Traffic police need a four-wheeled patrol robot for city roads, junctions and car parks. It relieves officers of long hours at the kerb. It drives itself, reads number plates, films offences, talks with drivers and returns to its dock to charge. It should read as an officer from a distance: an upright body, and a head with a peaked cap that turns to look at people.

It works among the public in rain, dust, frost and sun. People will lean on it, press its buttons and put fingers where they should not. It must stay put when its power fails, yet staff must be able to push a dead one away. Electronics and battery need quick access at the depot.

The maker is a small builder of special vehicles. It has machining, sheet metal, welding, plastics and assembly shops, and regular suppliers for castings, forgings, mouldings, laminates, rubber, gears, finishing and electronics.

| Target or limit | Value |
|---|---|
| Yearly volume | 20 |
| Length; width, wheels straight; height | at most 1,500; 900; 1,900 mm |
| Mass | at most 220 kg |
| Head camera above the road | at least 1,300 mm |
| Speed | patrol 1 m/s, top 2 m/s |
| Emergency stop from 2 m/s, wet and level | within 2 m |
| Slope to climb, and to hold without power | 15° |
| Turning circle | within 6 m |
| Ground clearance, standing | at least 100 mm |
| Sideways shove at 1.2 m without tipping | 300 N |
| Head movement | turn 300°; 5° down to 25° up |
| Force on a finger caught by the head | at most 150 N |
| Running time | 8 h at 240 W average, 48 V |
| Electrical equipment | IP55, −20 to +60 °C |
| Existing dock | two sprung contacts 76 mm apart, 212 mm above the road, 20 A; magnet on the centreline at 182 mm |

---

**A tall figure on a small footprint**

The brief pulls two ways. The camera must stand above 1.3 m, but the width stays under 900 mm and a 300 N shove at 1.2 m must not tip the robot. That is 360 N m. I plan for 180 kg, or 1,766 N, which leaves room under the 220 kg limit.

So the heavy things go low. The 26 kg battery lies between the axles with its middle about 260 mm above the road. In the torso, at 1 m, it would raise the centre of mass by 26/180 × 740 = 107 mm. With the battery low I expect that centre below 550 mm. The track is 636 mm. If a shove rolls the body to its suspension stops, 30 mm over 318 mm, the centre moves 52 mm sideways. 266 mm remains, and it takes 1,766 × 0.266 / 1.2 = 391 N to tip it.

**Steering without scrubbing**

Skid steering would save linkage. But on an 850 mm wheelbase and 636 mm track, 0.8 of each tyre's sliding force must come from its drive. At 220 kg and a grip of 0.8 that is 345 N a wheel, or 74 N m on all four wheels, and the tyres scrub all shift. I steer the front wheels and drive the rear ones.

A centre crank and two tie rods turn the wheels 30° inside and 22° outside. The tyre's middle lies 73 mm outside the steering pivot, so turning a standing wheel takes about 0.8 × 441 N × 0.089 m = 31 N m. Through the linkage both wheels ask 46 N m at the crank when straight and 50 N m at full lock. The 200 W servo with its 100:1 reducer gives 55 rated and 120 peak. Lugs on the crank meet the servo bracket 2° past lock.

**Drive and brakes**

A 15° slope pulls 1,766 × sin 15° = 457 N, or 49 N m at each rear wheel of 215 mm radius. Each 600 W motor with a 32:1 right-angle gearhead gives 55 N m rated and 150 peak. At 90 rpm the robot does 2 m/s. The motors stay on the frame, and telescopic cardan shafts reach the wheels. Hub motors would save the shafts, but would ride unsprung.

Spring brakes of 4 N m on the motor shafts give 128 N m at each rear wheel. A pull handle frees both by Bowden cable, and its switch opens the stop circuit.

**Keeping four wheels on the road**

A rigid frame is simpler. With one wheel on a 30 mm step, though, it unloads a wheel fully once the tyres are stiffer than 4 × 441/30 = 59 N/mm. That wheel may be one of the two that brake. Double wishbones with 30 mm of travel each way avoid this. The 32 N/mm spring acts at 0.57 of the wheel's movement, so the wheel rate is about 10 N/mm and the same step changes each load by only 75 N.

The wishbones are milled from 6061-T6. At three times the static wheel load the section at the damper pin sees 1,323 N × 70 mm = 93 N m, about 44 MPa. The outer 6205 hub bearing then carries 3.2 kN against a static rating near 7.8 kN. The arms pivot on steel sleeves clamped between welded bulkheads. Shims take up what welding leaves.

**Frame and skin**

The chassis is 30 × 30 × 2 steel tube with laser-cut bulkheads, welded and powder coated. A 6 mm aluminium belt plate closes it on top and carries drivers, converters and safety relay. Four aluminium posts rise from it through two shelves to the neck plate. They put the shelves where the computers need them. A single mast would take the middle of that space.

At 20 sets a year injection tools make no sense for shells this large, and laminates need long hand work on each piece. I form them from ASA sheet, which asks for draft, generous radii and trimmed edges. The formed wall is about 3 mm. Small fittings with undercuts are printed in PA12 powder, flat pieces are laser cut, and the 80 rims are sand cast and turned.

**A head that gives way**

Fixed cameras all round would need several zoom units and would look at nobody. One head turns 348° and nods from 10° down to 30° up. Its leads pass a slip ring in the hollow spindle, so none twists.

Taking the head as 5 kg with a 150 mm radius of gyration, reaching 60°/s in a quarter second needs 0.5 N m. The stepper with 30:1 worm and 2:1 spur gears is rated at 5 N m. A worm cannot be pushed back, so each pinion sits in a friction limiter. Pan slips at 8 N m and tilt at 3 N m. A centre of mass 30 mm off the tilt axis takes 1.5 N m. Encoders behind the limiters keep the aim after a push.

**Supply, cables and cooling**

The 48 V, 50 Ah lithium iron phosphate pack holds 2,400 Wh. Eight hours at 240 W takes 1,920 Wh, or 80%. A 60 A fuse and a contactor feed three servo drivers. A brake chopper takes the 360 J of a stop, so a full or cold pack need not. Cables rise through grommeted slots in the plate and shelves. Air enters through two filters behind the flanks, and two 80 mm fans drive it up through the torso.

I buy the motors, gearheads, shafts, dampers, bearings, tyres, sensors, computers, battery and safety parts.

**Building and opening it**

The order is frame, drives, battery, suspension, belt plate, torso frame with the pan unit, upper shells and head. Hatches, bonnet, liners, nose, tail, bumper and wheels follow, and the flanks go on last. Each flank drops off after two bolts with the robot on its wheels. Behind the left one the battery slides out once its two straps are off. The bonnet slides forward after four screws and uncovers the drivers.

**Check against the brief**

- Volume: met; no process needs more than 20 sets a year.
- Size: met. Length 1,314 mm from rear tyre to bumper, width under 790 mm, height about 1,675 mm, or 1,697 mm with the head tilted up (limits 1,500, 900 and 1,900).
- Mass: 180 kg is an estimate; to be weighed.
- Camera height: met, 1,468 mm with the head level and 1,446 mm with it nodded down, for 1,300.
- Speed: met, 2 m/s at 90 rpm.
- Stop: to be tested. Only the rear wheels brake. At a wet grip of 0.4 they give about 1.56 m/s², so 1.3 m, plus 0.3 m for 0.15 s of reaction: 1.6 m.
- Slope: the climb is to be tested; at 180 kg it takes 49 N m a wheel plus rolling drag, against 55 rated and 150 peak. Nose up the rear tyres need a grip of 0.40, all a wet road gives, so weight must move back for a wet climb. Holding is missed nose down: the rear tyres carry about 0.32 of the weight and need a grip of 0.82, where a dry road gives about 0.8 and a wet one 0.4. That is the price of having no front brakes, so the front wheels must get spring brakes too, freed by the same handle and too weak to lock them in a dry stop, where 0.8 × 550/850 = 0.52 of the weight would shift forward and could lift the rear wheels. With all four wheels held the slope asks for a grip of tan 15° = 0.27, which a wet road gives; the brakes' torque, room and unsprung weight are still to be worked out.
- Turning: met, about 4.9 m of 6 over the outer tyre.
- Clearance: not shown; 110 mm under the bumper's screws, but on tyres drawn unloaded. If measuring finds under 100, the springs must be packed up.
- Shove: met by calculation, 391 N with the wheels straight and 384 N at full lock, against 300.
- Head movement: met, 348°, 10° down, 30° up, for 300°, 5° and 25°.
- Finger: met under the cheeks by distance; the rest is to be tested. On neck sides 25 mm shorter a cheek would come down to about 4 mm above the neck cover. I estimate 125 N on a finger at a 6 mm gap and about 200 N in the last 4 mm, over the limit. With the taller sides the gap never closes below 4 + 25 = 29 mm, and ISO 13854 gives 25 mm for a finger. The test must also cover what a finger can reach through the wider opening.
- Running time: met on capacity until the pack has aged to 80%, when it must be replaced; to be tested in frost, when the pack also heats itself.
- IP55 and temperature: to be tested. The cased units and plugs are specified for IP55; the shells only shed rain and splash.
- Dock: met for position. The 30 mm high plates allow 15 mm of height error either way. The buyer must confirm that the dock reaches them, 87 mm ahead of the rear tyres' backs.
- Driving itself, reading plates and talking: to be tested. The lidar stops it for people only through the computer; a safety-rated sensor must open the safety relay.
- Pushing a dead robot: the handle frees the brakes; the gearheads' drag is to be worked out.
- Depot access: met for battery and drivers, four screws each; reaching the computers through the torso hatch, held by six, is to be tested.

Two more weak spots. The bumper takes the drives' full push: 1,400 N at its top gives about 227 MPa in the hoop, just under yield, so a real collision bends it; the tube wall must go from 2 to 3 mm, for 171 MPa. And the nose and tail shells may thin in forming to about 2 mm at their two fixing screws. A backing pad must be bonded in there.

The model that follows doesn't have the front brakes yet. They, the finger test and the other open points hold up its release: until the brakes are built in and tested, the head has passed and those points are closed, the robot should not go out among the public.

design.py (build123d, millimetres) builds the pieces and their assembly, and ends with product, the parts list, where each made piece names the folder of its shop programs. Its other words: bodies: what moves as one, the first standing still; joins: how the copies of a body hold; joints: a tree, each at 0 in the pose drawn; stops: copies that meet at the end of a range; loops: pins that close a linkage; couples: gears, screws, belts and cables; rolls: how it runs on the floor; springs: their two ends; cables: drawn only; order: each copy with the way it comes from, and how far; show: about six seconds of the product at work; along: threaded on before the wire is fixed; yearly: how many are made in a year; spec: the ratings, loads, sizes and flows of such a product; drives: what moves each axis; tools: tool points with their payload; tolerances: datums, sizes and fits that matter, by piece. Part 1 of 6:

FILE: design.py
"""Four-wheeled traffic patrol robot.

It is laid out with x forward, y to its left and z up, from the floor midway between the axles."""
import math
from bisect import bisect
from contextlib import contextmanager
from functools import cache
from itertools import pairwise

from build123d import *


# ---- Axes
SIDES = (1, -1)
AXLE_X, TRACK, HUB_Z = 425, 636, 215
PAN_X, PAN_ANGLE, PAN_SWEEP, TILT_Z, TILT_RANGE = -105, -74, 348, 1430, (-10, 30)  # the ranges are the controller's limits; at this height the cheeks stay over 25 mm, a finger's room, above the neck cover
BUMP_ANGLE, CRANK_ANGLE = 10.5, 35  # 30 mm of wheel travel each way; lock 30 inner, 22 outer

# ---- Skin. A row is z, rear x, x of the widest place, front x, half width, fullness in front and behind (2 is an ellipse)
WALL, BOND = 3, 0.2  # formed wall, glue line
BELT = (-590, 30, 600, 356, 3.6, 3)
BAND = [(0, *BELT), (1000, *BELT)]
FLARE = [(585, -592, 30, 602, 358, 3.6, 3), (600, *BELT), (612, -583, 20, 580, 346, 3.6, 3), (630, -570, 0, 517, 322, 3.5, 2.9), (660, -540, -40, 400, 274, 3.3, 2.7), (676, -515, -60, 335, 244, 3.2, 2.6)]
DECK = [(590, -533, -90, 520, 282, 3.1, 2.6), (650, -530, -90, 499, 277, 3, 2.6), (690, -528, -95, 475, 273, 2.6, 2.6), (742, -522, -100, 418, 268, 2.3, 2.6), (800, -490, -110, 322, 261, 2.4, 2.6), (860, -428, -115, 220, 253, 2.6, 2.6), (880, -408, -115, 190, 250, 2.6, 2.6)]
TORSO = [(840, -445, -115, 240, 256, 2.6, 2.6), (862, -426, -115, 218, 253, 2.6, 2.6), (917, -388, -120, 168, 246, 2.8, 2.6), (1000, -360, -125, 122, 233, 2.9, 2.7), (1100, -340, -130, 82, 216, 3, 2.8), (1190, -315, -130, 48, 197, 3, 2.8), (1240, -292, -130, 29, 184, 2.9, 2.8), (1266, -276, -130, 16, 173, 2.8, 2.8), (1280, -265, -130, 6, 165, 2.8, 2.8)]
NOSE_Z, SKIRT_Z, BELT_Z, DECK_Z, WAIST_Z, TORSO_Z, SHOULDER_Z = 157, 198, 594, 600, 860, 863, 1266
SEAM_X, ARCH_SEAM_Y, BONNET_X, SEAM_GAP, END_X = 390, 264, -92, 1, 538  # a flank ends at the first two; the deck is parted at the third
NOSE_LINE = [(645, 627), (600, 505), (553, 378), (END_X, 222), (END_X, 100)]  # x, z down the nose
BEAK, BEAK_HALF = (558, 316), (79, 94)  # the ridge behind the bumper: x, z; its half width there and at its foot
TAIL_LINE = [(-645, 640), (-590, 505), (-END_X, 378), (-END_X, 100)]
LINER = [(112, 100), (112, 330), (186, 444), (250, 478), (420, 512)]  # y, z of an arch's inner wall and roof
ARCH_WALL = {1: [(156, 90), (160, 300), (312, 560)], -1: [(-187, 90), (-194, 300), (-319, 560)]}  # x, z of the wall between wheel and flank
ARCH_HOLE = {1: [(272, 140), (272, 262), (348, 330), (378, 445), (508, 445), (508, 140)], -1: [(-350, 140), (-350, 330), (-378, 445), (-508, 445), (-508, 140)]}
ARCH_R, ARCH_KNEE_R, ARCH_DRAFT, LIP_R, CREASE_R, DECK_R, SHOULDER_R = 42, 80, 0.04, 7, 14, 10, 10
PANEL_FOOT, PANEL_FACE = [(-272, 524), (264, 524), (116, 222), (-152, 222)], [(-249, 486), (234, 486), (106, 238), (-141, 238)]  # x, z
PANEL_Y = (334, 374)
DECK_HATCH, NECK_HOLE = (-300, 95, 170, 110), 140  # rear x, front x, half width, corner
SIDE_SCREW_X, SIDE_SCREW_ZS = -78, {"Bonnet": 706, "Torso": 967}
LAP_STRIP, LAP_SEAL_W, LAP_LEAD, LAP_INNER_Y = (64, 5), 10, 8, 228  # behind the bonnet's seam: width and thickness

# ---- Fittings on the skin
FLASHER_X, FLASHER_Z, FLASHER = {"Red": -190, "Blue": 112}, 551, (104, 32)
FLASHER_BOARD, FLASHER_SCREWS, FLASHER_PLUG, FLASHER_CAP, FLASHER_ROD = (84, 22), 72, (0, -6.5), (14, 1.6), (10, 62)  # the cap's depth and wall; the rod lens over the LEDs
SONAR_PITCH, SONAR_D, SONAR_Z = 26, 18, 553
FLANK_SONARS, TAIL_SONARS, NOSE_SONAR = (64, 121), (160, 200), (158, 484)  # bearings; y and z on the nose
SONAR_SEAT = (62, 34, 2)  # width, height, and how far it stands off the nose's slope
BOWL, BOWL_Z, BOWL_FLOOR_X, HEADLAMP_Y, HEADLAMP_STEM = (292, 58), 432, 543, 115, 18
WEDGE_LINE, WEDGE_HALF, WEDGE_HOLE = [(585, 594), (628, 532), (628, 524), (585, 476)], (84, 68), (76, 40, 519)
WEDGE_ZS = (488, 571)  # its slopes end in lands of 1.5 on the nose, not in feather edges
LIDAR_X, LIDAR_Z, LIDAR_D, LIDAR_H, LIDAR_PEGS = 542, 726, 103, 72, 88.9
LID_TAB, LIDAR_SOCKET_Z, POD_DRAIN, LIDAR_POST, LIDAR_POST_X, LIDAR_POST_BOLTS = 14, 11, 5, (20, 80, 700), 445, 50  # the post's thickness, width and top
POD_TOP_Z, POD_SCREW_Y, POD_SCREW_Z, POD_FOOT_X, POD_CABLE = 826, 31, 680, 512, (18, 726)
POD_WINDOW, POD_SEAL = (46, 30), (82, 20)  # room for two fingers round the lidar's plug; the sponge round the pod's screws
PANEL_HOLE, CONTROLS = 22.3, {"Call button": (788, 0), "Stop button": (815, 180), "Key switch": (815, 162), "Reset button": (815, 198)}  # z and bearing on the deck
RELEASE_Z, RELEASE_SWITCH, DOCK_SENSOR_Z, DOCK_SENSOR_STEM = 345, (30, 40, 18), 182, 28  # on the tail
BEZEL_Z, BEZEL, BEZEL_CAMERA, BEZEL_MICROPHONE, BEZEL_LAMP, SIDE_CAMERA_Z = 1190, (104, 62), (10, 26), (-16, 26), (0, -21), 1218
MICROPHONE_TURN, MICROPHONE_HOLE = 81.5, 14.3
GRILLE_Z, GRILLE, GRILLE_PITCH = 957, (176, 98), 8
OVAL_Z, OVAL, OVAL_RIM, OVAL_TURN, OVAL_FLOOR, OVAL_T = 1022, (258, 100), 6, 94, 2.4, 5
SOUND_HOLES, SOUND_D = [(u, v) for u in (-60, -30, 0, 30, 60) for v in (-17, 17)], 24
HATCHES = {"Torso": (915, 1185, 100, 3), "Deck": (696, 776, 130, 2)}  # the service openings at the back: sill, lintel, half width, screws a side
HATCH_R, HATCH_LAP, HATCH_SCREW_OUT, HATCH_GAP, HATCH_SPONGE, WELL_NUT_HOLE = 20, (30, 14), 19, 2, 3, 9.5
LOUVRE_ZS, LOUVRE, LOUVRE_RISE = range(1075, 1156, 16), (130, 7.5, 18), 35  # the fans' outlet: width, height, depth

# ---- Frame
TUBE, TUBE_WALL, TUBE_R, SLEEVE_D, SLEEVE_HOLE = 30, 2, 3, 13.8, 14
LOW_RAIL, TOP_RAIL = (40, 140), (85, 561)  # y, z
BULKHEAD_GAP, BULKHEAD_T, BULKHEAD_HALF = 65, 5, 100
FRAME_X = AXLE_X + BULKHEAD_GAP + BULKHEAD_T
BRACE, BRACE_Z, BRACE_LEAN, FIT_UP = 20, 556, 19, 0.2  # a diagonal falls from the rear of each top rail to the front bulkheads, which two webs close to a box
BRACE_X, BRACE_Y = AXLE_X - BULKHEAD_GAP - BULKHEAD_T - FIT_UP / 2, TOP_RAIL[0] - (TUBE + BRACE) / 2
BRACE_L = 2 * BRACE_X / math.cos(math.radians(BRACE_LEAN))
WEB_T, WEB_HOLE, WEB_HOLE_ZS = 3, 70, (225, 335, 445)
OUTRIGGER, OUTRIGGER_HOLE, LOW_OUTRIGGER_X, TOP_OUTRIGGER_X = 180, 155, 110, 250
CROSS_HALF, LUG_T = 165, 4
FLOOR_Z, PLATE_Z, PLATE_T = LOW_RAIL[1] + TUBE / 2, TOP_RAIL[1] + TUBE / 2, 6
PLATE_TOP = PLATE_Z + PLATE_T
RAIL_BOLT_X, FOOT_BOLT_X = (-460, 460), (-245, 15)
FLANGE_T, FLANGE_W, FLANGE_PIN_IN, FLANGE_HOLE, SHELL_DROP = 8, 34, 20, 8, 12
FLANGE_TURNS = {"Nose": (-40, -14, 14, 40), "Flank": (60, 78, 100, 120), "Tail": (142, 166, 194, 218)}
TRAY_T, BATTERY, STRAP_X, STRAP_SCREW_Y = 3, (280, 400, 180), 60, 222
BUFFER, BUFFER_PLAY = (6, 440, 30), 0.5  # a rubber strip on each wall of the tray stops the pack in the driving direction
TRAY = (BATTERY[0] + 2 * (BUFFER_PLAY + BUFFER[0] + TRAY_T), 470, 45)
SPONGE_T, SPONGE_GAP = 4.2, 3  # free and squeezed
SKID, SKID_X, BATTERY_PLUG_Y, BATTERY_STOP = (20, 12), 85, 150, (160, 28)  # the pack slides out to the left on its skids; the stop's width and lip
BATTERY_H = SKID[1] + BATTERY[2]
STRAP_W, STRAP_T, DRAIN_D, STEER_PLATE_W, SERVO_PILOT = 30, 2, 40, 130, 70.4
STAY_Y, STAY_Z = 40, 174
SILL, SILL_BOLT_X, SILL_HOLE, RIVET_NUT = (270, 10), 70, 12, (9, 13)  # length and thickness; the hole gives a flank 2 mm each way; diameter and length
SILL_Y = LOW_RAIL[0] + TUBE / 2 + OUTRIGGER + SILL[1]
SKIRT_BRACKET, SKIRT_SCREW, SKIRT_SEAT_Z = (180, 5), (60, 335), SKIRT_Z - BOND  # width and thickness: it yields at 1600 N on the flank; x, y
LINER_TAB, LINER_SCREWS = (34, 22, 5), [(LOW_OUTRIGGER_X, LOW_RAIL[1]), (286, TOP_RAIL[1])]  # x, z
LINER_DOOR, LINER_TOP = [(98, 127), (98, 154), (134, 160), (145, 171), (145, 335), (222, 470)], [(269, 574), (269, 524), (255, 510)]  # x, z of the liner frame's opening and upper edge
BELLY, BELLY_SCREW_XS = (704, 216, 2), (-300, 0, 300)
WAY, WAY_XS = (24, 100), {"tail": -385, "rear": -310, "front": 280, "servo": 130, "waist": -4, "back": -222, "chest": -4}  # the grommeted slots that cables rise through
INLET, INLET_Y, FILTER, FILTER_SCREWS = (410, 64), 272, (452, 76, 10), 432  # the cooling air's way through the belt plate
BUMPER_D, BUMPER_R, BUMPER_Y, BUMPER_X, BUMPER_H, BUMPER_LEAN = 25, 50, 112, (503, 620), 250, 9.5
BAR_D, BAR_HALF, BAR_HEIGHTS, COPE_PLAY = 22, 104, (85, 163), 0.2
BUMPER_BOLTS = [(x, side * y) for x, y in ((508, 56), (521, 22)) for side in (1, -1)]
PAD_Z, PAD_T, FOOT_T = LOW_RAIL[1] - TUBE / 2, 10, 10
BUMPER_Z = PAD_Z + BUMPER_D / 2

# ---- Suspension and steering
PIVOT_Y, ARM, ARM_RISE, ARM_T, NECK_HALF = 80, 165, 65, 22, 24
BALL_Y = PIVOT_Y + ARM
PIN_D, BUSH_D, BUSH_L, FORK_HALF, EAR_HALF = 12, 14, 15, 40, 25.7
PIVOT_SHIM = (8.4, 24, 1)  # a pack at each end of a sleeve, made up from 0 to 2 mm, takes up the welded frame's 2 mm either way
PIVOT_SLEEVE, PIVOT_HOLE, ARM_BUSH_D = (9, 14, 2 * (BULKHEAD_GAP - PIVOT_SHIM[2])), 8.3, 16  # bore, outside, length; its bolt clamps it between the bulkheads
PIVOT_PLAY = 0.04  # a sleeve is ground this much under size before it is plated, for the bushes' E10 bore
ARM_HALF = PIVOT_SLEEVE[2] / 2 - 1.2  # less a bush's flange and its end play
SPHERICAL, SPHERICAL_RING_W, SPHERICAL_BALL, SPHERICAL_SHOULDER = (15, 30, 16), 10, 25, 27  # ISO 12240-1 series G, size 15
CIRCLIP, CIRCLIP_GROOVE = (25.4, 31.4, 1.2), 1.3  # DIN 472 groove for a 30 bore; the ring's lugs point outward, so it passes over the ball
KINGPIN_SPACER, KINGPIN_COLLAR, KINGPIN_BORE = 17, 14, 10.2  # from the ball's middle to the knuckle, and to the screw's head
BALL_THREAD, TIE_THREAD, DAMPER_PIN, KEY_PLAY, AXLE_WASHER = 16.5, 26, 8.2, 0.1, (17.5, 30, 8)
PRESS, SEAT_PRESS = 0.012, 0.006  # the bearings' interference on a shaft (k5) and in a housing (K7)
BALL_HALF, ROD_END_SEAT, ROD_END_L = 12, 27, 48  # from the ball's middle: its face, the face that it is screwed into, the tip
DAMPER_AT, DAMPER_L, DAMPER_LEAN, DAMPER_EYE = 95, 190, 10, 20
DAMPER_TOP = (PIVOT_Y + DAMPER_AT - DAMPER_L * math.sin(math.radians(DAMPER_LEAN)), HUB_Z + ARM_RISE + DAMPER_L * math.cos(math.radians(DAMPER_LEAN)))
SPRING_SEAT, SPRING_L, SPRING_FREE, SPRING_D, SPRING_WIRE, SPRING_COILS = 33, 100, 119, 46, 6, 6.5  # 32 N/mm; carries 600 N at ride height and stays seated at full droop
UPRIGHT_Y, UPRIGHT_W, UPRIGHT_R, HUB_BEARING, SEAL_W = 226, 58, 36, (25, 52, 15), 7
BEARING_YS = (UPRIGHT_Y, UPRIGHT_Y + UPRIGHT_W - SEAL_W - 1 - HUB_BEARING[2])
WHEEL_FACE_Y, HUB_FLANGE, WHEEL_PCD, WHEEL_PILOT, STUB_D, KEY = 300, (134, 12), 110, 58, 16, (5, 10.3)
STEER_ARM, ACKERMANN, LUG_X, LUG_YS, LUG_HALF, LEVER_T = 115, 25, -53, (235, 275), 10, 10
LUG_DOWEL, LUG_DOWEL_YS = (6, 18), (247, 263)
CRANK_X, CRANK_BALL, CRANK_PCD, STEER_PLATE_Z, STEER_LEG_X, STEER_BOLTS = 225, (85, 17), 40, 262, 165, 72
CRANK_STOP, CRANK_LUG_YS = CRANK_ANGLE + 2, (42, 58)  # past each lock a lug of the crank lies flat on the bracket's leg, between these y
TIE_Z = HUB_Z + LUG_HALF - BALL_HALF
TIE_L = BALL_Y - ACKERMANN - CRANK_BALL[1]
DRIVE_Y, DRIVE_SQUARE, DRIVE_BOLTS, CARDAN_YS, YOKE_BASE = 41, 80, 52, (106, 203), 16
DRIVE_FACE_Y, DRIVE_FLANGE, DRIVE_PCD, DRIVE_PILOT = 83, (65, 12), 52, 35  # DIN 15451 cardan flange, size 65
SPLINE, SPLINE_YS = (6, 21, 25, 5), (130, 170)  # ISO 14: count, root, tip, width; where the halves of a half shaft overlap
SADDLE, SADDLE_X, SADDLE_BOLTS, SADDLE_HOLE = (144, 25, HUB_Z - DRIVE_SQUARE / 2 - FLOOR_Z), 25, 46, 7  # takes the gearheads' torque

# ---- Wheel
TYRE_W, TREAD_BLOCKS, TREAD_DEPTH = 146, 44, 6
RIM_YS, RIM_LIP_R, BEAD_R, SPOKES, SPOKE_W, RIM_PAD = (252, 386), 118, 101.2, 8, 8, 14  # ETRTO 5 degree drop-centre rim, diameter code 8: 202.4 at the beads' heels
RIM_BOSS_Y, RIM_RING_Y, WINDOW_RS, WINDOW_FLARE, RIM_DRAFT, SPOT_FACE = 326, 346, (42, 67, 78), 11, 2, (23, 1)
LIP_MARK_R, LIP_MARK, LIP_CHAMFER = 108.5, (7, 2), 0.5  # the marks' width and depth
WELL_R, WELL_YS, BEAD_W, BEAD_TAPER, BEAD_GRIP = 85, (292, 312), 12.5, 5, 2.1  # the well is about as deep as the lips are high; the tyre goes on over the inner lip
TOE_R = BEAD_R - BEAD_W * math.tan(math.radians(BEAD_TAPER))  # behind each toe a hump rises to just under the heel's size
VALVE_Y, VALVE_HOLE, VALVE_SEAT, VALVE_SEAT_R = 355, 11.5, 17, 93.8  # a TR412 valve's hole, in a wall spot-faced to under 4

# ---- Torso frame and neck
POST, POST_XS, FOOT = 30, (-210, -20), (300, 56, 12)
SHELF_T, SHELF_ZS, NECK_PLATE_T = 6, (WAIST_Z - WALL, 1044), 8
STEADY, STEADY_XS, STEADY_SCREW_Y = (394, 16), (21, -263), 80  # two strips under the chest shelf end 2 mm short of the torso shell
TORSO_STAY, TORSO_STAY_SCREWS = (20, 7), (-106, -92)  # width and grip; from the torso's skin
NECK_PLATE_Z = SHOULDER_Z - WALL - NECK_PLATE_T
POST_L = NECK_PLATE_Z - PLATE_TOP - FOOT[2]
DECK_SCREWS = [(x, side * y) for x, y in ((-315, 80), (-110, 186)) for side in (1, -1)]
SHOULDER_SCREWS, NECK_PCD, PAN_PILOT, PAN_BEARING, PAN_Z = (110, 176), 110, 80, (40, 68, 15), 1195
PAN_PLATE_T, PAN_PLATE_PCD, SPINDLE_PCD, SPINDLE_BORE, SPINDLE_PILOT = 4, 80, 48, 28, 36
MODULE, GEAR_TEETH, PINION_TEETH, GEAR_W, BACKLASH, PAN_HUB_D = 1.5, 64, 32, 10, 0.12, 58
GEAR_CENTRES = MODULE * (GEAR_TEETH + PINION_TEETH) / 2
MOTOR_BOLTS, MOTOR_PILOT, MOTOR_SHAFT, MOTOR_KEY = 28, 22, (8, 45), (2, 4.8)  # DIN 6885 key: width, and reach from the axis
CLUTCH_D, CLUTCH_SEAT, CLUTCH_FLANGE, CLUTCH_SPRING, CLUTCH_NUT, CLUTCH_L = 30, 18, 3.5, 3, 5, 26  # the torque limiter that carries each pinion
CLUTCH_SCREW_Z = 3.5 - CLUTCH_L
ENCODER_RING, READ_HEAD, READ_HEAD_R, READ_HEAD_SCREWS = (80, 2), (16, 24, 21), 39, 14  # each axis is read behind its limiter, across a 1 mm gap
GEAR_GAP, GEAR_KEY, KEY_SEAT, DOWEL, NECK_DOWEL_U = 4, (16, 5), 3, (3, 10), 12  # DIN 6885 key: length, width and height
DOWEL_SLOT, DOWEL_SLOT_DEPTH = (4, 3.02), 6  # a neck side's second dowel lies in a slot, so the dowels' distance may be 0.5 off
SLIP_RING_L, SLIP_FLANGE, SLIP_PCD, SLIP_STUB = 80, (40, 3), 34, (20, 17, 24)  # the stator's stub: its diameter, and the width and length of its foot
SLIP_STAY_T, SLIP_STAY_DROP, SLIP_STAY_POSTS = 3, 38, [(60, 9), (60, -9)]
GUARD_RS, GUARD_H, GUARD_WALL, GUARD_SCREWS = (53.5, 29.5), 18, 2, [(10, -61), (58, -44)]
NECK_BASE_T, NECK_DEPTH, NECK_TOP, NECK_IN, NECK_OUT, NECK_SCREW_U, TILT_BEARING = 10, 70, 32, 43, 58, 24, (20, 42, 12)
COVER_D, COVER_H, COVER_RIM_H, COVER_SEAT, COVER_SINK = 250, 9, 5, 5.4, 13.44  # ISO 10642 M6 head
V_RING_H = 7  # a VA-60 V-ring is 9 high when free, and is fitted to 7 +-1 between the neck cover and the neck base
SPINDLE_TOP = SHOULDER_Z + COVER_H + V_RING_H
NECK_FOOT, NECK_MID = SPINDLE_TOP + NECK_BASE_T - TILT_Z, (NECK_OUT - NECK_IN) / 2
NECK_SEAL, NECK_SEAL_GAP, COVER_BOSS = (146, 234, 1.5), 1, 11

# ---- Head: u forward, v to its left, w up from the tilt axis
HEAD_HALF, HEAD_EDGE, HEAD_SLOT, CHIN_U, CHIN_W = 128, 12, 83, 76, (-108, -99)
HEAD_LINE, HEAD_CORNERS = [(110, -115), (110, 107), (-140, 107), (-140, -40), (-76, -107)], [16, 55, 14, 35, 35]
CAP_W, CAP_SLOPE, PEAK_T = 102, 6, 4
FACE_US, FACE_HALF, FACE_EDGE, FACE_SEAM_V = (50, 126), 111, 16, 98
WINDOW, WINDOW_W, WINDOW_T, CAMERA_V, CAMERA_W, CAMERA, EYE = (186, 158), 1, 2, 45, 38, (60, 44), (42, 31, 9)
CAMERA_U = FACE_US[1] - 4
CHIN_SCREWS = [(92, side * 84) for side in (1, -1)]
CAP_SCREWS = [(u, side * v) for u, v in ((-118, 100), (5, 115)) for side in (1, -1)]
BROW_SCREWS = [(100, side * 60) for side in (1, -1)]
CROWN_US, CROWN_HALF, CROWN_H, CROWN_DOME = (-168, -30, 140), 137, 122, (170, 1000)  # rear, widest, front; the dome's highest place and radius
CROWN_SCREWS, PEAK_TIP = [(-154, side * 40) for side in (1, -1)], 200
CROWN_SPIGOT_H, CROWN_FRONT_U, CROWN_FRONT_SINK = 5, 132, (9, 2)  # a third screw, sunk under the peak, holds the crown's front down
EAR_R, EAR_TAIL, EAR_T = 51, (-100, 22), 8
STUB_FLANGE, STUB_PCD, STUB_SEAT, STUB_BORE, STUB_END, STUB_GRIP = (54, 6), 41, 25, 12, 104, 6
TILT_HUB_L, ANTENNA_U, ANTENNA = 10, -122, (44, 14)  # the satellite antenna lies under the cap's crown

# ---- Cased units: length, width, height, and for each copy its level, x, y and turn
UNITS = {
    "Servo driver": ((140, 86, 40), [(PLATE_TOP, 0, 170, 0), (PLATE_TOP, 0, -170, 180), (PLATE_TOP, 185, -150, 180)]),
    "Converter 24 V": ((110, 70, 32), [(PLATE_TOP, 180, 150, 0)]),
    "Converter 12 V": ((90, 60, 30), [(PLATE_TOP, 330, 110, 0)]),
    "Branch fuses": ((90, 66, 32), [(PLATE_TOP, 205, 0, 90)]),
    "Safety relay": ((90, 66, 36), [(PLATE_TOP, 345, -110, 180)]),
    "Lidar interface": ((70, 50, 28), [(PLATE_TOP, 350, 0, 90)]),
    "Brake chopper": ((90, 60, 30), [(PLATE_TOP, -160, 152, 0)]),
    "Brake resistor": ((165, 60, 30), [(PLATE_TOP, -195, -170, 0)]),
    "Contactor": ((54, 46, 60), [(PLATE_TOP, -390, 140, 0)]),
    "Fuse box": ((120, 90, 100), [(PLATE_TOP, -452, 0, 270)]),  # its isolator and fuses lie just behind the deck's hatch
    "Charge relay": ((54, 40, 40), [(PLATE_TOP, -400, -125, 180)]),
    "Charge diode": ((60, 36, 24), [(PLATE_TOP, -360, -178, 0)]),
    "Main computer": ((135, 120, 55), [(SHELF_ZS[0], -115, 0, 0)]),
    "Inertial unit": ((44, 40, 22), [(SHELF_ZS[0], -262, 0, 90)]),
    "Image computer": ((135, 100, 45), [(SHELF_ZS[1], -115, 0, 0)]),
    "Router": ((100, 50, 28), [(SHELF_ZS[1], -115, 128, 0)]),
    "Ethernet switch": ((100, 50, 28), [(SHELF_ZS[1], -115, -128, 180)]),
    "Amplifier": ((80, 44, 26), [(SHELF_ZS[1], -255, 0, 90)]),
    "Loudspeaker": ((70, 56, 130), [(SHELF_ZS[0], 45, side * 58, 90) for side in (1, -1)]),
}
EAR_OUT, UNIT_EAR_T = 7, 3
FAN_AT, FAN, FAN_BOLTS = [(-115, side * 118) for side in (1, -1)], (80, 25), 71.5
BOARD_X, BOARD, BOARD_HOLES, BOARD_T, BOARD_LIFT = -115, (120, 90), (110, 80), 1.6, 10
PLUG_ROW, OUTPUT_XS, OUTPUT_PITCH = 36, {"Red": -40, "Blue": -20, "Head": 0, "Spot": 20, "Fans": 40}, 10  # each of these outputs has two sockets
INPUT_XS, LEAD_DS = {"Supply": -44, "CAN in": -30, "CAN out": -18, "Sonar": -4, "Call": 10, "Dock": 21, "Stop": 32, "Charge": 45}, {"Supply": 6, "CAN in": 4, "CAN out": 4}
BOARD_PLUGS = {**{name: (x, -PLUG_ROW) for name, x in INPUT_XS.items()}, **{f"{name} {k}": (x + side * OUTPUT_PITCH / 2, PLUG_ROW) for name, x in OUTPUT_XS.items() for k, side in enumerate(SIDES, 1)}}
BOARD_CASE, BOARD_CASE_WALL, BOARD_CASE_SCREWS, LEAD_SLOT = (130, 102, 40), 2.5, (144, 70), (104, 14)
CONTACT_BLOCK, CONTACT, CONTACT_Y, CONTACT_Z = (150, 72, 12), (56, 30, 5), 38, 212
CONTACT_BED, CONTACT_NUT_ROOM, CONTACT_SINK = 2, (12, 5.5), 11.2  # ISO 10642 M5 head

PITCH = {3: 0.5, 4: 0.7, 5: 0.8, 6: 1, 8: 1.25, 10: 1.5, 16: 2, 18: 1, 22: 1}
CLEAR = {3: 3.4, 4: 4.5, 5: 5.5, 6: 6.6, 8: 9, 10: 11}
PILOT = {2.9: 2.3, 4.2: 3.3}  # for tapping screws in nylon
PARKED = Rot(0, 0, -90)
X, Y, Z = Vector(1, 0, 0), Vector(0, 1, 0), Vector(0, 0, 1)
UP_FROM = (Align.CENTER, Align.CENTER, Align.MIN)


# ======== Drawing aids
def at(point, way=Z, x_dir=None):
    """A place whose z points that way."""
    way = Vector(way).normalized()
    return Plane(Vector(point), x_dir=x_dir or (X if abs(way.X) < 1e-6 else Z.cross(way)), z_dir=way).location


def circle_of(d, count, start=45):
    return [(d / 2 * math.cos(math.radians(a := start + 360 * k / count)), d / 2 * math.sin(math.radians(a))) for k in range(count)]


def corners(length, width=None):
    return [(a * length / 2, b * (width or length) / 2) for a in SIDES for b in SIDES]


def mirrored(half):
    """An outline from its half at x > 0."""
    return [*half, *[(-x, y) for x, y in half[::-1]]]


def shifted(line, by):
    """An open polyline moved to its left."""
    normals = [Vector(a[1] - b[1], b[0] - a[0]).normalized() for a, b in zip(line, line[1:])]
    mitres = [(m + n) / (1 + m.dot(n)) for m, n in zip([normals[0], *normals], [*normals, normals[-1]])]
    return [(p[0] + by * m.X, p[1] + by * m.Y) for p, m in zip(line, mitres)]


def shifted_loop(loop, by):
    return shifted([loop[-1], *loop, loop[0]], by)[1:-1]


def rounded(points, radii=0, plane=Plane.XY):
    """The sketch of a polygon, with one radius for all corners or one for each."""
    radii = radii if isinstance(radii, (list, tuple)) else [radii] * len(points)
    turn = sum(a[0] * b[1] - a[1] * b[0] for a, b in zip(points, [*points[1:], points[0]]))
    face = Face(Wire.make_polygon([Vector(*p) for p in (points if turn > 0 else points[::-1])]))
    for point, radius in zip(points, radii):
        if radius:
            face = face.fillet_2d(radius, [min(face.vertices(), key=lambda v: math.dist((v.X, v.Y), point))])
    return plane * face


def oblong(x0, x1, y0, y1, radius=0, plane=Plane.XY):
    return rounded([(x0, y0), (x1, y0), (x1, y1), (x0, y1)], radius, plane)


def stadium(length, width, plane=Plane.XY, turn=0):
    with BuildSketch() as sketch:
        SlotOverall(length, width, rotation=turn)
    return plane * sketch.face()


def drop(big, small, apart, plane=Plane.XY):
    """A circle at the origin and a smaller one at x = apart, joined by their tangents."""
    c = (big - small) / apart
    s = math.sqrt(1 - c * c)
    way = math.copysign(1, apart)
    a, b, d, e = (big * c, big * s), (apart + small * c, small * s), (apart + small * c, -small * s), (big * c, -big * s)
    face = Face(Wire([Edge.make_line(a, b), Edge.make_three_point_arc(b, (apart + way * small, 0), d), Edge.make_line(d, e), Edge.make_three_point_arc(e, (-way * big, 0), a)]))
    return plane * (face if face.normal_at().Z > 0 else -face)


def turned(profile, mode=Mode.ADD, axis=Axis.Z):
    """Revolves points (radius, place along the axis) about z or y."""
    revolve(rounded(profile, 0, Plane.XZ if axis == Axis.Z else Plane.XY), axis, mode=mode)


def block(x0, x1, y0, y1, z0, z1, radius=0, mode=Mode.ADD):
    extrude(oblong(x0, x1, y0, y1, radius, Plane.XY.offset(z0)), z1 - z0, mode=mode)


def boss(points, d, height, way=Z, mode=Mode.ADD):
    """Round bosses that rise from the points."""
    with Locations(*[at(p, way) for p in points]):
        Cylinder(d / 2, height, align=UP_FROM, mode=mode)


def holes(points, d, depth, way=Z):
    """Holes that open at the points, toward way."""
    boss(points, d, depth, -Vector(way), Mode.SUBTRACT)


def tapped(points, d, depth, way=Z):
    """Blind threads, drilled three pitches deeper."""
    holes(points, d, depth, way)
    holes(points, d - PITCH[d], depth + 3 * PITCH[d], way)


def level(points, z):
    return [(x, y, z) for x, y in points]


def folded(line, t, width):
    """A strip along y, bent to a line of x, z along its middle; the inside radius is one thickness."""
    turns = [math.copysign(1, (b[0] - a[0]) * (c[1] - b[1]) - (b[1] - a[1]) * (c[0] - b[0])) for a, b, c in zip(line, line[1:], line[2:])]
    left, right = ([0, *[t + t * (turn * side < 0) for turn in turns], 0] for side in SIDES)
    extrude(rounded(shifted(line, t / 2) + shifted(line, -t / 2)[::-1], left + right[::-1], Plane.XZ), width / 2, both=True)


def gear_outline(teeth, plane):
    """Involute teeth of 20 degrees, with a tooth on +x."""
    pitch_r, alpha = MODULE * teeth / 2, math.radians(20)
    base, root, tip = pitch_r * math.cos(alpha), pitch_r - 1.25 * MODULE, pitch_r + MODULE
    involute = lambda r: math.tan(a := math.acos(min(base / r, 1))) - a
    half = lambda r: (math.pi * MODULE - BACKLASH) / 4 / pitch_r + involute(pitch_r) - involute(r)
    polar = lambda r, a: (r * math.cos(a), r * math.sin(a))
    edges = []
    for k in range(teeth):
        a, step = 2 * math.pi * k / teeth, 2 * math.pi / teeth
        rise, fall = ([polar(r, a + side * half(r)) for r in (root, pitch_r, tip)] for side in (-1, 1))
        edges += [Edge.make_three_point_arc(*rise), Edge.make_three_point_arc(rise[2], polar(tip, a), fall[2]), Edge.make_three_point_arc(*fall[::-1]), Edge.make_line(fall[0], polar(root, a + step - half(root)))]
    return plane * Face(Wire(edges))


def key_place(r, z):
    """The floor of a gear's key seat, on +x of a shaft."""
    return at((r - KEY_SEAT, 0, z), X, Z)


# ======== Skin
def blend(rows, z):
    """The row at height z, on a smooth curve through the given ones."""
    k = min(max(bisect([r[0] for r in rows], z) - 1, 0), len(rows) - 2)
    a, b = rows[k], rows[k + 1]
    h, t = b[0] - a[0], (z - a[0]) / (b[0] - a[0])
    near = lambda j: (rows[max(j - 1, 0)], rows[min(j + 1, len(rows) - 1)])
    rate = lambda j, i: (near(j)[1][i] - near(j)[0][i]) / (near(j)[1][0] - near(j)[0][0])
    return [(1 + 2 * t) * (1 - t) ** 2 * a[i] + t * (1 - t) ** 2 * h * rate(k, i) + t * t * (3 - 2 * t) * b[i] + t * t * (t - 1) * h * rate(k + 1, i) for i in range(1, 7)]


def spot(rows, z, turn):
    """The point of a skin at height z and bearing turn (degrees from the front)."""
    rear, widest, front, half, n_front, n_rear = blend(rows, z)
    c, s = math.cos(math.radians(turn)), math.sin(math.radians(turn))
    n, reach = (n_front, front - widest) if c > 0 else (n_rear, widest - rear)
    r = (abs(c) ** n + abs(s) ** n) ** (-1 / n)
    return Vector(widest + reach * r * c, half * r * s, z)


def outward(rows, z, turn):
    return (spot(rows, z, turn + 0.5) - spot(rows, z, turn - 0.5)).cross(spot(rows, z + 1, turn) - spot(rows, z - 1, turn)).normalized()


def on_skin(rows, z, turn):
    """The plane that touches a skin there, with z outward and y upward."""
    return Plane(at(spot(rows, z, turn), outward(rows, z, turn), Z.cross(outward(rows, z, turn))))


def ring(rows, z, inset=0):
    """The outline at height z of a surface that lies inset under a skin."""
    points = []
    for turn in range(180, 540, 6):
        n = outward(rows, z, turn)
        points.append(spot(rows, z, turn) - Vector(n.X, n.Y) * (inset / (1 - n.Z ** 2)))
    return Wire([Edge.make_spline(points, periodic=True, parameters=list(range(len(points) + 1)))])


def lofted(rows, inset, count):
    low, high = rows[0][0], rows[-1][0]
    return Solid.make_loft([ring(rows, low + (high - low) * k / (count - 1), inset) for k in range(count)])


def band(z0, z1, inset=0):
    return Solid.extrude(Face(ring(BAND, z0, inset)), (0, 0, z1 - z0))


def edges_between(shape, one, other):
    """The edges that a face of one kind shares with a face of the other."""
    first = {e for f in shape.faces() if one(f) for e in f.edges()}
    return [e for f in shape.faces() if other(f) for e in f.edges() if e in first]


@cache
def arch(way, inset):
    """The room of the left front (1) or left rear (-1) wheel; its walls have draft."""
    liner, wall = shifted(LINER, inset), shifted(ARCH_WALL[way], way * inset)
    roof = rounded([*liner, (liner[-1][0], 100)], [0, 90 + inset, 70 + inset, 150 + inset, 0, 0], Plane.YZ)
    side = rounded([*wall, (way * 800, 560), (way * 800, 90)], [0, ARCH_KNEE_R + inset, 0, 0, 0], Plane.XZ.offset(-BELT[3]))
    lean = Vector(way * ARCH_DRAFT, -1, 0)
    room = (Solid.extrude(Pos(0, 9, -7) * roof, (way * 700, -14, 12)) & Solid.extrude(Pos(lean * -80) * side, lean * 350)).solid()
    is_wall = lambda f: f.normal_at().X * way < -0.5
    is_roof = lambda f: abs(f.normal_at().X) < 0.1 and f.normal_at().Z - f.normal_at().Y > 0.5
    return room.fillet(ARCH_R + inset, edges_between(room, is_wall, is_roof))


@cache
def hull(inset=0):
    """The body under the belt line, before arches and panels."""
    line = shifted(NOSE_LINE, -inset) + shifted(TAIL_LINE, inset)[::-1]
    hollow = CREASE_R + inset
    side_view = rounded(line, [0, 0, hollow, hollow, 0, 0, hollow, 0, 0], Plane.XZ.offset(-400))
    return (band(130, 615, inset) & Solid.extrude(side_view, (0, -800, 0))).solid()


def creases(shape, z0, z1):
    """The edges between two heights where faces meet at an angle."""
    beside = {}
    for face in shape.faces():
        for edge in face.edges():
            beside.setdefault(edge, []).append(face.normal_at(edge @ 0.5))
    return [edge for edge, normals in beside.items() if len(normals) == 2 and z0 < edge.center().Z < z1 and Vector.get_angle(*normals) > 8]


def beak(inset):
    """Four facets that rise from the nose; they run on under its skin."""
    top, ridge, foot = Vector(NOSE_LINE[2]), Vector(BEAK), Vector(NOSE_LINE[3])
    line = shifted([tuple(p + (p - ridge) * 0.3)[:2] for p in (top, ridge, foot)], -inset)
    with BuildPart() as rise:
        extrude(rounded(line, 0, Plane.XZ), 2 * BEAK_HALF[1], both=True)
        for side in SIDES:
            a, b, c = (Vector(p.X, side * half, p.Y) for p, half in ((top, BEAK_HALF[1]), (ridge, BEAK_HALF[0]), (foot, BEAK_HALF[1])))
            split(bisect_by=Plane(b, z_dir=(a - b).cross(c - b) * side).offset(inset))
    return rise.part


@cache
def lower_skin(inset=0):
    """The body under the belt line, before it is parted into nose, flanks and tail."""
    with BuildPart() as skin:
        add(hull(inset))
        for side in SIDES:
            add([arch(way, inset) if side > 0 else arch(way, inset).mirror(Plane.XZ) for way in SIDES], mode=Mode.SUBTRACT)
        fillet(creases(skin.part, 131, 614), LIP_R + 1 - inset)
    with BuildPart() as panel:
        loft([rounded(outline, 0, Plane.XZ.offset(-y)) for outline, y in zip((PANEL_FOOT, PANEL_FACE), PANEL_Y)])
        if inset:
            offset(amount=-inset, kind=Kind.INTERSECTION)
        fillet([e for e in panel.edges() if e.center().Y > PANEL_Y[0] + inset + 1], LIP_R - inset)
    whole = skin.part.fuse(panel.part, panel.part.mirror(Plane.XZ)).solid()
    return whole.fillet(LIP_R - 2 + inset, creases(whole, 131, 614)).fuse(beak(inset)).solid()


@cache
def deck_loft(inset=0):
    return lofted(DECK, inset, 20)


@cache
def deck_skin(inset=0):
    with BuildPart() as skin:
        add([deck_loft(inset), lofted(FLARE, inset, 14)])
        split(bisect_by=Plane.XY.offset(WAIST_Z - inset), keep=Keep.BOTTOM)
        fillet(creases(skin.part, 620, 680), DECK_R + inset)
        fillet(skin.faces().sort_by(Axis.Z)[-1].edges(), LIP_R - inset)
    return skin.part.solid()


@cache
def torso_skin(inset=0):
    return lofted(TORSO, inset, 23).split(Plane.XY.offset(SHOULDER_Z - inset), Keep.BOTTOM)


@cache
def torso_form(inset=0):
    skin = torso_skin(inset).solid()
    return skin.fillet(SHOULDER_R - inset, skin.faces().sort_by(Axis.Z)[-1].edges())


def nose_facet(y, z):
    """The plane of the nose's slope under the band."""
    (x0, z0), (x1, z1) = NOSE_LINE[1:3]
    return Plane((x0 + (x1 - x0) * (z - z0) / (z1 - z0), y, z), x_dir=Y, z_dir=(z0 - z1, 0, x1 - x0))


def sonar_planes(shell):
    if shell == "Nose":
        return [nose_facet(side * NOSE_SONAR[0], NOSE_SONAR[1]) for side in SIDES]
    turns = {"Left flank": FLANK_SONARS, "Right flank": [-t for t in FLANK_SONARS], "Tail": TAIL_SONARS}[shell]
    return [on_skin(BAND, SONAR_Z, turn) for turn in turns]


def hatch_screws(shell):
    """The planes that touch the skin beside a service opening."""
    rows, (sill, lintel, half, count) = {"Torso": TORSO, "Deck": DECK}[shell], HATCHES[shell]
    heights = [sill + 12 + (lintel - sill - 24) * k / (count - 1) for k in range(count)]
    bearing = lambda z, y: min((turn / 4 for turn in range(480, 960)), key=lambda turn: abs(spot(rows, z, turn).Y - y))
    return [on_skin(rows, z, bearing(z, side * (half + HATCH_SCREW_OUT))) for z in heights for side in SIDES]


def side_screws(shell):
    """The planes that touch the skin at a shell's left and right screw."""
    rows, z = {"Torso": TORSO, "Bonnet": DECK}[shell], SIDE_SCREW_ZS[shell]
    bearing = min((turn / 10 for turn in range(600, 1200)), key=lambda turn: abs(spot(rows, z, turn).X - SIDE_SCREW_X))
    return [on_skin(rows, z, side * bearing) for side in SIDES]


def controls_on(shell):
    return {name: on_skin(DECK, z, turn).location for name, (z, turn) in CONTROLS.items() if (turn == 0) == (shell == "Bonnet")}


def hatch_outline(shell, wider=0, taller=0):
    sill, lintel, half, _ = HATCHES[shell]
    return oblong(-half - wider, half + wider, sill - taller, lintel + taller, HATCH_R + taller, Plane.YZ.offset(-600))


def jig_holes(shell):
    """Holes that are drilled in a shell after forming, as place on the skin and diameter."""
    pattern = lambda plane, points, d: [(plane.location * Pos(u, v), d) for u, v in points]
    hatch = [(plane.location, WELL_NUT_HOLE) for plane in hatch_screws(shell)] if shell in HATCHES else []
    sides = [(plane.location, CLEAR[5]) for plane in side_screws(shell)] if shell in SIDE_SCREW_ZS else []
    controls = [(place, PANEL_HOLE) for place in controls_on(shell).values()]
    if shell == "Deck":
        return hatch + controls
    if shell == "Bonnet":
        pod = [(at((spot(DECK, POD_SCREW_Z, 0).X, side * POD_SCREW_Y, POD_SCREW_Z), X), CLEAR[5]) for side in SIDES]
        return sides + controls + pod + [(on_skin(DECK, POD_CABLE[1], 0).location, POD_CABLE[0])]
    if shell == "Torso":
        cameras = [(on_skin(TORSO, SIDE_CAMERA_Z, side * turn).location, d) for turn, d in ((90, PANEL_HOLE), (MICROPHONE_TURN, MICROPHONE_HOLE)) for side in SIDES]
        collar = pattern(bezel := on_skin(TORSO, BEZEL_Z, 0), [BEZEL_CAMERA, BEZEL_LAMP], 24) + pattern(bezel, [BEZEL_MICROPHONE], 16)
        return hatch + sides + cameras + collar + pattern(on_skin(TORSO, GRILLE_Z, 0), SOUND_HOLES, SOUND_D)
    found = [hole for plane in sonar_planes(shell) for hole in pattern(plane, [(side * SONAR_PITCH / 2, 0) for side in SIDES], SONAR_D + 0.2)]
    if shell == "Tail":
        found += [(at((-END_X, 0, z), -X), d) for z, d in ((RELEASE_Z, PANEL_HOLE), (DOCK_SENSOR_Z, CLEAR[10]))]
    way = {"Nose": 1, "Tail": -1}.get(shell)
    spots = [(STAY_Y, STAY_Z), (CONTACT_Y, CONTACT_Z)][:{1: 1, -1: 2, None: 0}[way]]
    return found + [(at((way * END_X, side * y, z), X * way), CLEAR[5]) for y, z in spots for side in SIDES]


def drill_shell(shell):
    add([place * Pos(0, 0, -18) * Solid.make_cylinder(d / 2, 30) for place, d in jig_holes(shell)], mode=Mode.SUBTRACT)


def arch_hole(way, plane=Plane.XZ):
    points = ARCH_HOLE[way]
    return rounded(points, [0, *[40] * (len(points) - 3), 60, 0], plane)


def flasher_hole(colour, plane=Plane.XZ, more=0):
    return stadium(FLASHER[0] + more, FLASHER[1] + more, plane.shift_origin(plane.from_local_coords((FLASHER_X[colour], FLASHER_Z))))


def lower_shell(x0, x1, y0, z0, y1=400):
    """The part of the lower body's wall that lies in a box, with the holes that the suspension passes."""
    box = Solid.make_box(x1 - x0, y1 - y0, BELT_Z - z0, Plane((x0, y0, z0)))
    add(lower_skin() & box)
    add(lower_skin(WALL), mode=Mode.SUBTRACT)
    for way in SIDES:
        extrude(arch_hole(way), 400, both=True, mode=Mode.SUBTRACT)


@cache
def make_nose_shell():
    with BuildPart() as shell:
        lower_shell(SEAM_X + SEAM_GAP, 700, -400, NOSE_Z)
        extrude(stadium(*BOWL, Plane((END_X, 0, BOWL_Z), Y, X)), 100, mode=Mode.SUBTRACT)
        width, height, z = WEDGE_HOLE
        extrude(oblong(-width / 2, width / 2, z - height / 2, z + height / 2, 8, Plane.YZ.offset(END_X)), 100, mode=Mode.SUBTRACT)
        drill_shell("Nose")
    return shell.part


@cache
def make_tail_shell():
    with BuildPart() as shell:
        lower_shell(-700, -SEAM_X - SEAM_GAP, -400, NOSE_Z)
        drill_shell("Tail")
    return shell.part


@cache
def make_left_flank():
    with BuildPart() as shell:
        lower_shell(-SEAM_X, SEAM_X, ARCH_SEAM_Y, SKIRT_Z)
        for colour in FLASHER_X:
            extrude(flasher_hole(colour), -400, mode=Mode.SUBTRACT)
        drill_shell("Left flank")
    return shell.part


@cache
def make_right_flank():
    with BuildPart() as shell:
        add(make_left_flank())
        mirror(about=Plane.XZ, mode=Mode.REPLACE)
    return shell.part


def arch_liner(way):
    """The part of a left arch that lies behind the tyre."""
    with BuildPart() as shell:
        lower_shell(*sorted((0, way * SEAM_X)), 0, SKIRT_Z, ARCH_SEAM_Y - SEAM_GAP)
    return shell.part


@cache
def make_left_front_liner():
    return arch_liner(1)


@cache
def make_left_rear_liner():
    return arch_liner(-1)


@cache
def make_right_front_liner():
    return other_side(make_left_front_liner())


@cache
def make_right_rear_liner():
    return other_side(make_left_rear_liner())


def liner_screws():
    return [(way * x, z) for way in SIDES for x, z in LINER_SCREWS]


@cache
def make_liner_frame():
    """Drawn flat: along the robot in x, height along y. Both liners of a side are bonded to its edges, and the battery passes its opening."""
    halves = []
    for way in SIDES:
        draft = ARCH_DRAFT * (BELT[3] - SILL_Y - FLANGE_T)
        foot, knee, top = [(way * x + draft, z) for x, z in shifted(ARCH_WALL[way], way * (WALL + BOND))]
        on_wall = lambda end, z: (knee[0] + (end[0] - knee[0]) * (z - knee[1]) / (end[1] - knee[1]), z)
        halves.append([(way * x, z) for x, z in (*LINER_DOOR[::-1], on_wall(foot, LINER_DOOR[0][1]), knee, on_wall(top, LINER_TOP[0][1]), *LINER_TOP)])
    radii = [20, 60, 10, 10, 4, 4, 20, ARCH_KNEE_R + WALL + BOND, 4, 3, 10, 10]
    with BuildPart() as frame:
        extrude(rounded(halves[0] + halves[1][::-1], radii + radii[::-1]), FLANGE_T)
        holes(level(liner_screws(), FLANGE_T), FLANGE_HOLE, FLANGE_T)
    return frame.part


def part_at_bonnet(way, gap=0):
    """Keeps what lies ahead of (1) or behind (-1) the bonnet's seam."""
    split(bisect_by=Plane((BONNET_X + way * gap / 2, 0, 0), z_dir=X * way))


@cache
def deck_wall():
    rear, front, half, corner = DECK_HATCH
    with BuildPart() as shell:
        add(deck_skin())
        split(bisect_by=Plane.XY.offset(DECK_Z))
        add(deck_skin(WALL), mode=Mode.SUBTRACT)
        block(rear, front, -half, half, WAIST_Z - 10, WAIST_Z + 1, corner, Mode.SUBTRACT)
    return shell.part


@cache
def make_deck():
    with BuildPart() as shell:
        add(deck_wall())
        part_at_bonnet(-1, SEAM_GAP)
        holes(level(DECK_SCREWS, WAIST_Z), CLEAR[6], 10)
        extrude(hatch_outline("Deck"), 400, mode=Mode.SUBTRACT)
        drill_shell("Deck")
    return shell.part


@cache
def make_bonnet():
    with BuildPart() as shell:
        add(deck_wall())
        part_at_bonnet(1, SEAM_GAP)
        drill_shell("Bonnet")
    return shell.part


@cache
def lap_room():
    """The deck's inside round the left seam."""
    width = LAP_STRIP[0] + 10
    return deck_skin(WALL) & Solid.make_box(width, 200, 400, Plane((BONNET_X - width / 2, LAP_INNER_Y - 20, 500)))


def under_lap(depth):
    """What lies so deep under the wall, which faces outward and upward there."""
    return Pos(0, -depth, -0.75 * depth) * lap_room()


def lap_block(x0, x1, more=0, mode=Mode.ADD):
    block(BONNET_X + x0, BONNET_X + x1, LAP_INNER_Y - more, 400, DECK_Z + 1 - more, WAIST_Z, mode=mode)

@cache
def make_left_lap_strip():
    """Bonded into the deck. The bonnet slides over its stepped edge and its sponge, and is screwed to its well nut."""
    (width, t), screw = LAP_STRIP, side_screws("Bonnet")[0]
    with BuildPart() as steps:
        lap_block(-LAP_SEAL_W / 2, LAP_SEAL_W / 2, 1)
        lap_block(width / 2 - LAP_LEAD, width / 2 + 1, 1)
        add(under_lap(HATCH_GAP), mode=Mode.SUBTRACT)
    with BuildPart() as strip:
        lap_block(-width / 2, width / 2)
        add(under_lap(BOND), mode=Mode.INTERSECT)
        add([under_lap(t), steps.part], mode=Mode.SUBTRACT)
        holes([screw.origin], 14, WALL + HATCH_GAP, screw.z_dir)
        holes([screw.origin], WELL_NUT_HOLE, 20, screw.z_dir)
    return strip.part


@cache
def make_right_lap_strip():
    return other_side(make_left_lap_strip())


@cache
def make_left_lap_seal():
    with BuildPart() as seal:
        lap_block(0.5 - LAP_SEAL_W / 2, LAP_SEAL_W / 2 - 0.5)
        add(under_lap(HATCH_GAP - HATCH_SPONGE), mode=Mode.INTERSECT)
        add(under_lap(HATCH_GAP), mode=Mode.SUBTRACT)
    return seal.part


@cache
def make_right_lap_seal():
    return other_side(make_left_lap_seal())


def shoulder_screws():
    return [(PAN_X + x, y) for x, y in corners(*SHOULDER_SCREWS)]


@cache
def make_torso():
    with BuildPart() as shell:
        add(torso_form())
        split(bisect_by=Plane.XY.offset(TORSO_Z))
        add(torso_form(WALL), mode=Mode.SUBTRACT)
        chamfer(shell.faces().sort_by(Axis.Z)[0].outer_wire().edges(), 0.5)
        holes([(PAN_X, 0, SHOULDER_Z)], NECK_HOLE, 10)
        holes(level(shoulder_screws(), SHOULDER_Z), CLEAR[6], 10)
        extrude(hatch_outline("Torso"), 400, mode=Mode.SUBTRACT)
        drill_shell("Torso")
    return shell.part


def torso_stay_places():
    """Upright frames at the torso's side screws, with x outward."""
    return [Plane(plane.origin, x_dir=(plane.z_dir.X, plane.z_dir.Y, 0), z_dir=Z).location for plane in side_screws("Torso")]


@cache
def make_torso_stay():
    """Hangs under the chest shelf, and holds the well nut of a side screw."""
    (width, grip), normal = TORSO_STAY, side_screws("Torso")[0].z_dir
    out, top, seat = Vector(math.hypot(normal.X, normal.Y), 0, normal.Z), SHELF_ZS[1] - SHELF_T - SIDE_SCREW_ZS["Torso"], WALL + HATCH_GAP
    pad = lambda depth, rise: (-depth * out.X - rise * out.Z, rise * out.X - depth * out.Z)
    inner, outer = TORSO_STAY_SCREWS[0] - 8, TORSO_STAY_SCREWS[1] + 8
    with BuildPart() as stay:
        extrude(rounded([pad(seat, -11), pad(seat, 26), (outer + 12, top), (inner, top), (inner, top - grip), (outer, top - grip), pad(seat + 4, 11), pad(seat + 4, -11)], [0, 6, 6, 0, 0, 0, 3, 0], Plane.XZ), width / 2, both=True)
        holes([out * -seat], WELL_NUT_HOLE, 5, out)
        holes([(x, 0, top) for x in TORSO_STAY_SCREWS], CLEAR[4], grip)
    return stay.part


def hatch_layer(shell, outline, low, high):
    """What lies behind an outline, between two heights over the skin."""
    skin = {"Torso": torso_skin, "Deck": deck_loft}[shell]
    with BuildPart(mode=Mode.PRIVATE) as layer:
        extrude(outline, 400)
        add(skin(-high), mode=Mode.INTERSECT)
        add(skin(-low), mode=Mode.SUBTRACT)
    return layer.part


def hatch_cover(shell):
    add(hatch_layer(shell, hatch_outline(shell, *HATCH_LAP), HATCH_GAP, HATCH_GAP + WALL))
    for plane in hatch_screws(shell):
        seat = plane.offset(HATCH_GAP + WALL - 0.5)
        holes([seat.origin], CLEAR[5], 2 * WALL, plane.z_dir)
        boss([seat.origin], 11, WALL, plane.z_dir, Mode.SUBTRACT)


@cache
def make_deck_hatch():
    with BuildPart() as cover:
        hatch_cover("Deck")
    return cover.part


@cache
def make_torso_hatch():
    """Its louvres rise inward, so that rain runs out."""
    width, height, depth = LOUVRE
    with BuildPart() as cover:
        hatch_cover("Torso")
        add(hatch_layer("Torso", oblong(-width / 2 - 5, width / 2 + 5, LOUVRE_ZS[0] - 10, LOUVRE_ZS[-1] + 24, 8, Plane.YZ.offset(-600)), -depth, HATCH_GAP + 1))
        for z in LOUVRE_ZS:
            with Locations(Pos(spot(TORSO, z, 180)) * Rot(0, -LOUVRE_RISE, 0)):
                Box(120, width, height, mode=Mode.SUBTRACT)
    return cover.part


@cache
def make_hatch_seal(shell):
    with BuildPart() as seal:
        add(hatch_layer(shell, hatch_outline(shell, 10, 10), 0, HATCH_SPONGE))
        extrude(hatch_outline(shell, 1, 1), 400, mode=Mode.SUBTRACT)
    return seal.part


def flange_pins(shell, side=1):
    points = [spot(BAND, PLATE_Z, turn) - outward(BAND, PLATE_Z, turn) * FLANGE_PIN_IN for turn in FLANGE_TURNS[shell]]
    return [(p.X, side * p.Y) for p in points]


def shell_pins():
    return flange_pins("Nose") + flange_pins("Tail") + flange_pins("Flank") + flange_pins("Flank", -1)


def shell_flange(shell, x0, x1, y0):
    """A strip that slips up over four pins under the belt plate. It is scribed to its shell, and bonded in on a jig with gap-filling adhesive"""
    with BuildPart() as flange:
        add(band(0, FLANGE_T, WALL + BOND / 2))
        add(band(-1, FLANGE_T + 1, FLANGE_W), mode=Mode.SUBTRACT)
        block(x0, x1, y0, 400, -1, FLANGE_T + 1, mode=Mode.INTERSECT)
        holes(level(flange_pins(shell), FLANGE_T), FLANGE_HOLE, FLANGE_T)
    return flange.part


@cache
def make_nose_flange():
    return shell_flange("Nose", SEAM_X + 10, 700, -400)


@cache
def make_tail_flange():
    return shell_flange("Tail", -700, -SEAM_X - 10, -400)


@cache
def make_flank_flange():
    return shell_flange("Flank", 10 - SEAM_X, SEAM_X - 10, 0)


def skirt_screws(side=1):
    return [(way * SKIRT_SCREW[0], side * SKIRT_SCREW[1]) for way in SIDES]


@cache
def make_skirt_flange():
    """Bonded into a flank's foot, which it keeps on the skirt bracket."""
    half = SKIRT_BRACKET[0] / 2 + 10
    with BuildPart() as flange:
        add(band(0, FLANGE_T, WALL + BOND / 2))
        block(-half, half, BELT[3] - FLANGE_W, 400, -1, FLANGE_T + 1, 6, Mode.INTERSECT)
        holes(level(skirt_screws(), FLANGE_T), FLANGE_HOLE, FLANGE_T)
    return flange.part


@cache
def belt_trim():
    with BuildPart() as strip:
        add(band(BELT_Z - 6, DECK_Z + 3, -5))
        fillet(strip.edges().filter_by(GeomType.LINE, reverse=True), 3.5)
        add([band(BELT_Z - 7, BELT_Z - 1, -BOND), band(DECK_Z, DECK_Z + 4, -BOND)], mode=Mode.SUBTRACT)  # the lower shells squeeze its web by 1
        add(band(BELT_Z - 2, DECK_Z + 1, 9), mode=Mode.SUBTRACT)
    return strip.part


def belt_strip(way):
    with BuildPart() as strip:
        add(belt_trim())
        part_at_bonnet(way)
    return strip.part


@cache
def make_belt_strip():
    return belt_strip(-1)


@cache
def make_bonnet_strip():
    return belt_strip(1)


@cache
def make_waist_seal(way):
    with BuildPart() as seal:
        extrude(Face(ring(DECK, WAIST_Z, 0), [ring(DECK, WAIST_Z, 18)]), SPONGE_T, dir=Z)
        part_at_bonnet(way)
    return seal.part


# ======== Fittings on the skin
def oval_patch(margin, low, high):
    """The side oval, less a margin, between two heights over the torso."""
    with BuildPart(mode=Mode.PRIVATE) as patch:
        extrude(stadium(OVAL[0] - 2 * margin, OVAL[1] - 2 * margin, on_skin(TORSO, OVAL_Z, OVAL_TURN), 90), 30, both=True)
        add(torso_skin(-high), mode=Mode.INTERSECT)
        add(torso_skin(-low), mode=Mode.SUBTRACT)
    return patch.part


@cache
def make_left_oval():
    with BuildPart() as oval:
        add(oval_patch(0, BOND / 2, OVAL_T - 0.5))
        add(oval_patch(OVAL_RIM, OVAL_FLOOR, 2 * OVAL_T), mode=Mode.SUBTRACT)
    return oval.part


@cache
def make_left_insert():
    with BuildPart() as insert:
        add(oval_patch(OVAL_RIM + 0.3, OVAL_FLOOR + BOND / 2, OVAL_T))
    return insert.part


def other_side(shape):
    with BuildPart() as piece:
        add(shape)
        mirror(about=Plane.XZ, mode=Mode.REPLACE)
    return piece.part


@cache
def make_right_oval():
    return other_side(make_left_oval())


@cache
def make_right_insert():
    return other_side(make_left_insert())


@cache
def make_grille():
    plane, (width, height) = on_skin(TORSO, GRILLE_Z, 0), GRILLE
    crown_r, rise = 1100, 5.5
    crown = lambda r: plane.location * Pos(0, 0, rise - crown_r) * Rot(90, 0, 0) * Pos(0, 0, -height) * Solid.make_cylinder(r, 2 * height).rotate(Axis.Z, -90)
    with BuildSketch() as mesh:
        with GridLocations(GRILLE_PITCH, GRILLE_PITCH, width // GRILLE_PITCH - 2, height // GRILLE_PITCH - 2):
            Circle(GRILLE_PITCH / 4)
    with BuildPart() as room:
        extrude(oblong(5 - width / 2, width / 2 - 5, 5 - height / 2, height / 2 - 5, 4, plane), 20, both=True)
        add(crown(crown_r - 2.3), mode=Mode.INTERSECT)
    with BuildPart() as grille:
        extrude(oblong(-width / 2, width / 2, -height / 2, height / 2, 9, plane), 15, both=True)
        add(crown(crown_r), mode=Mode.INTERSECT)
        add([torso_skin(-BOND / 2), room.part], mode=Mode.SUBTRACT)
        extrude([plane * face for face in mesh.faces()], 10, dir=plane.z_dir, mode=Mode.SUBTRACT)
    return grille.part


@cache
def make_speaker_membrane():
    with BuildPart() as membrane:
        extrude(oblong(-80, 80, -36, 36, 6, on_skin(TORSO, GRILLE_Z, 0)), 20, both=True)
        add(torso_skin(-0.6), mode=Mode.INTERSECT)
        add(torso_skin(-BOND / 2), mode=Mode.SUBTRACT)
    return membrane.part


@cache
def make_collar_bezel():
    plane = on_skin(TORSO, BEZEL_Z, 0)
    with BuildPart() as bezel:
        extrude(stadium(*BEZEL, plane.offset(5), 90), -14)
        chamfer(bezel.faces().sort_by(Axis(plane.origin, plane.z_dir))[-1].edges(), 2)
        add(torso_skin(-BOND / 2), mode=Mode.SUBTRACT)
        for where, d, depth in ((BEZEL_CAMERA, PANEL_HOLE, 20), (BEZEL_MICROPHONE, MICROPHONE_HOLE, 20), (BEZEL_LAMP, PANEL_HOLE, 20), (BEZEL_LAMP, 40.6, 2)):
            holes([plane.from_local_coords((*where, 5))], d, depth, plane.z_dir)
    return bezel.part


def flasher_seat(colour):
    """Where a flasher board's lit face lies, on the left flank."""
    rear, widest, front, half, n_front, n_rear = BELT
    x = FLASHER_X[colour]
    n, reach = (n_front, front - widest) if x > widest else (n_rear, widest - rear)
    return Vector(x, round(half * (1 - (abs(x - widest) / reach) ** n) ** (1 / n)) - 14, FLASHER_Z)
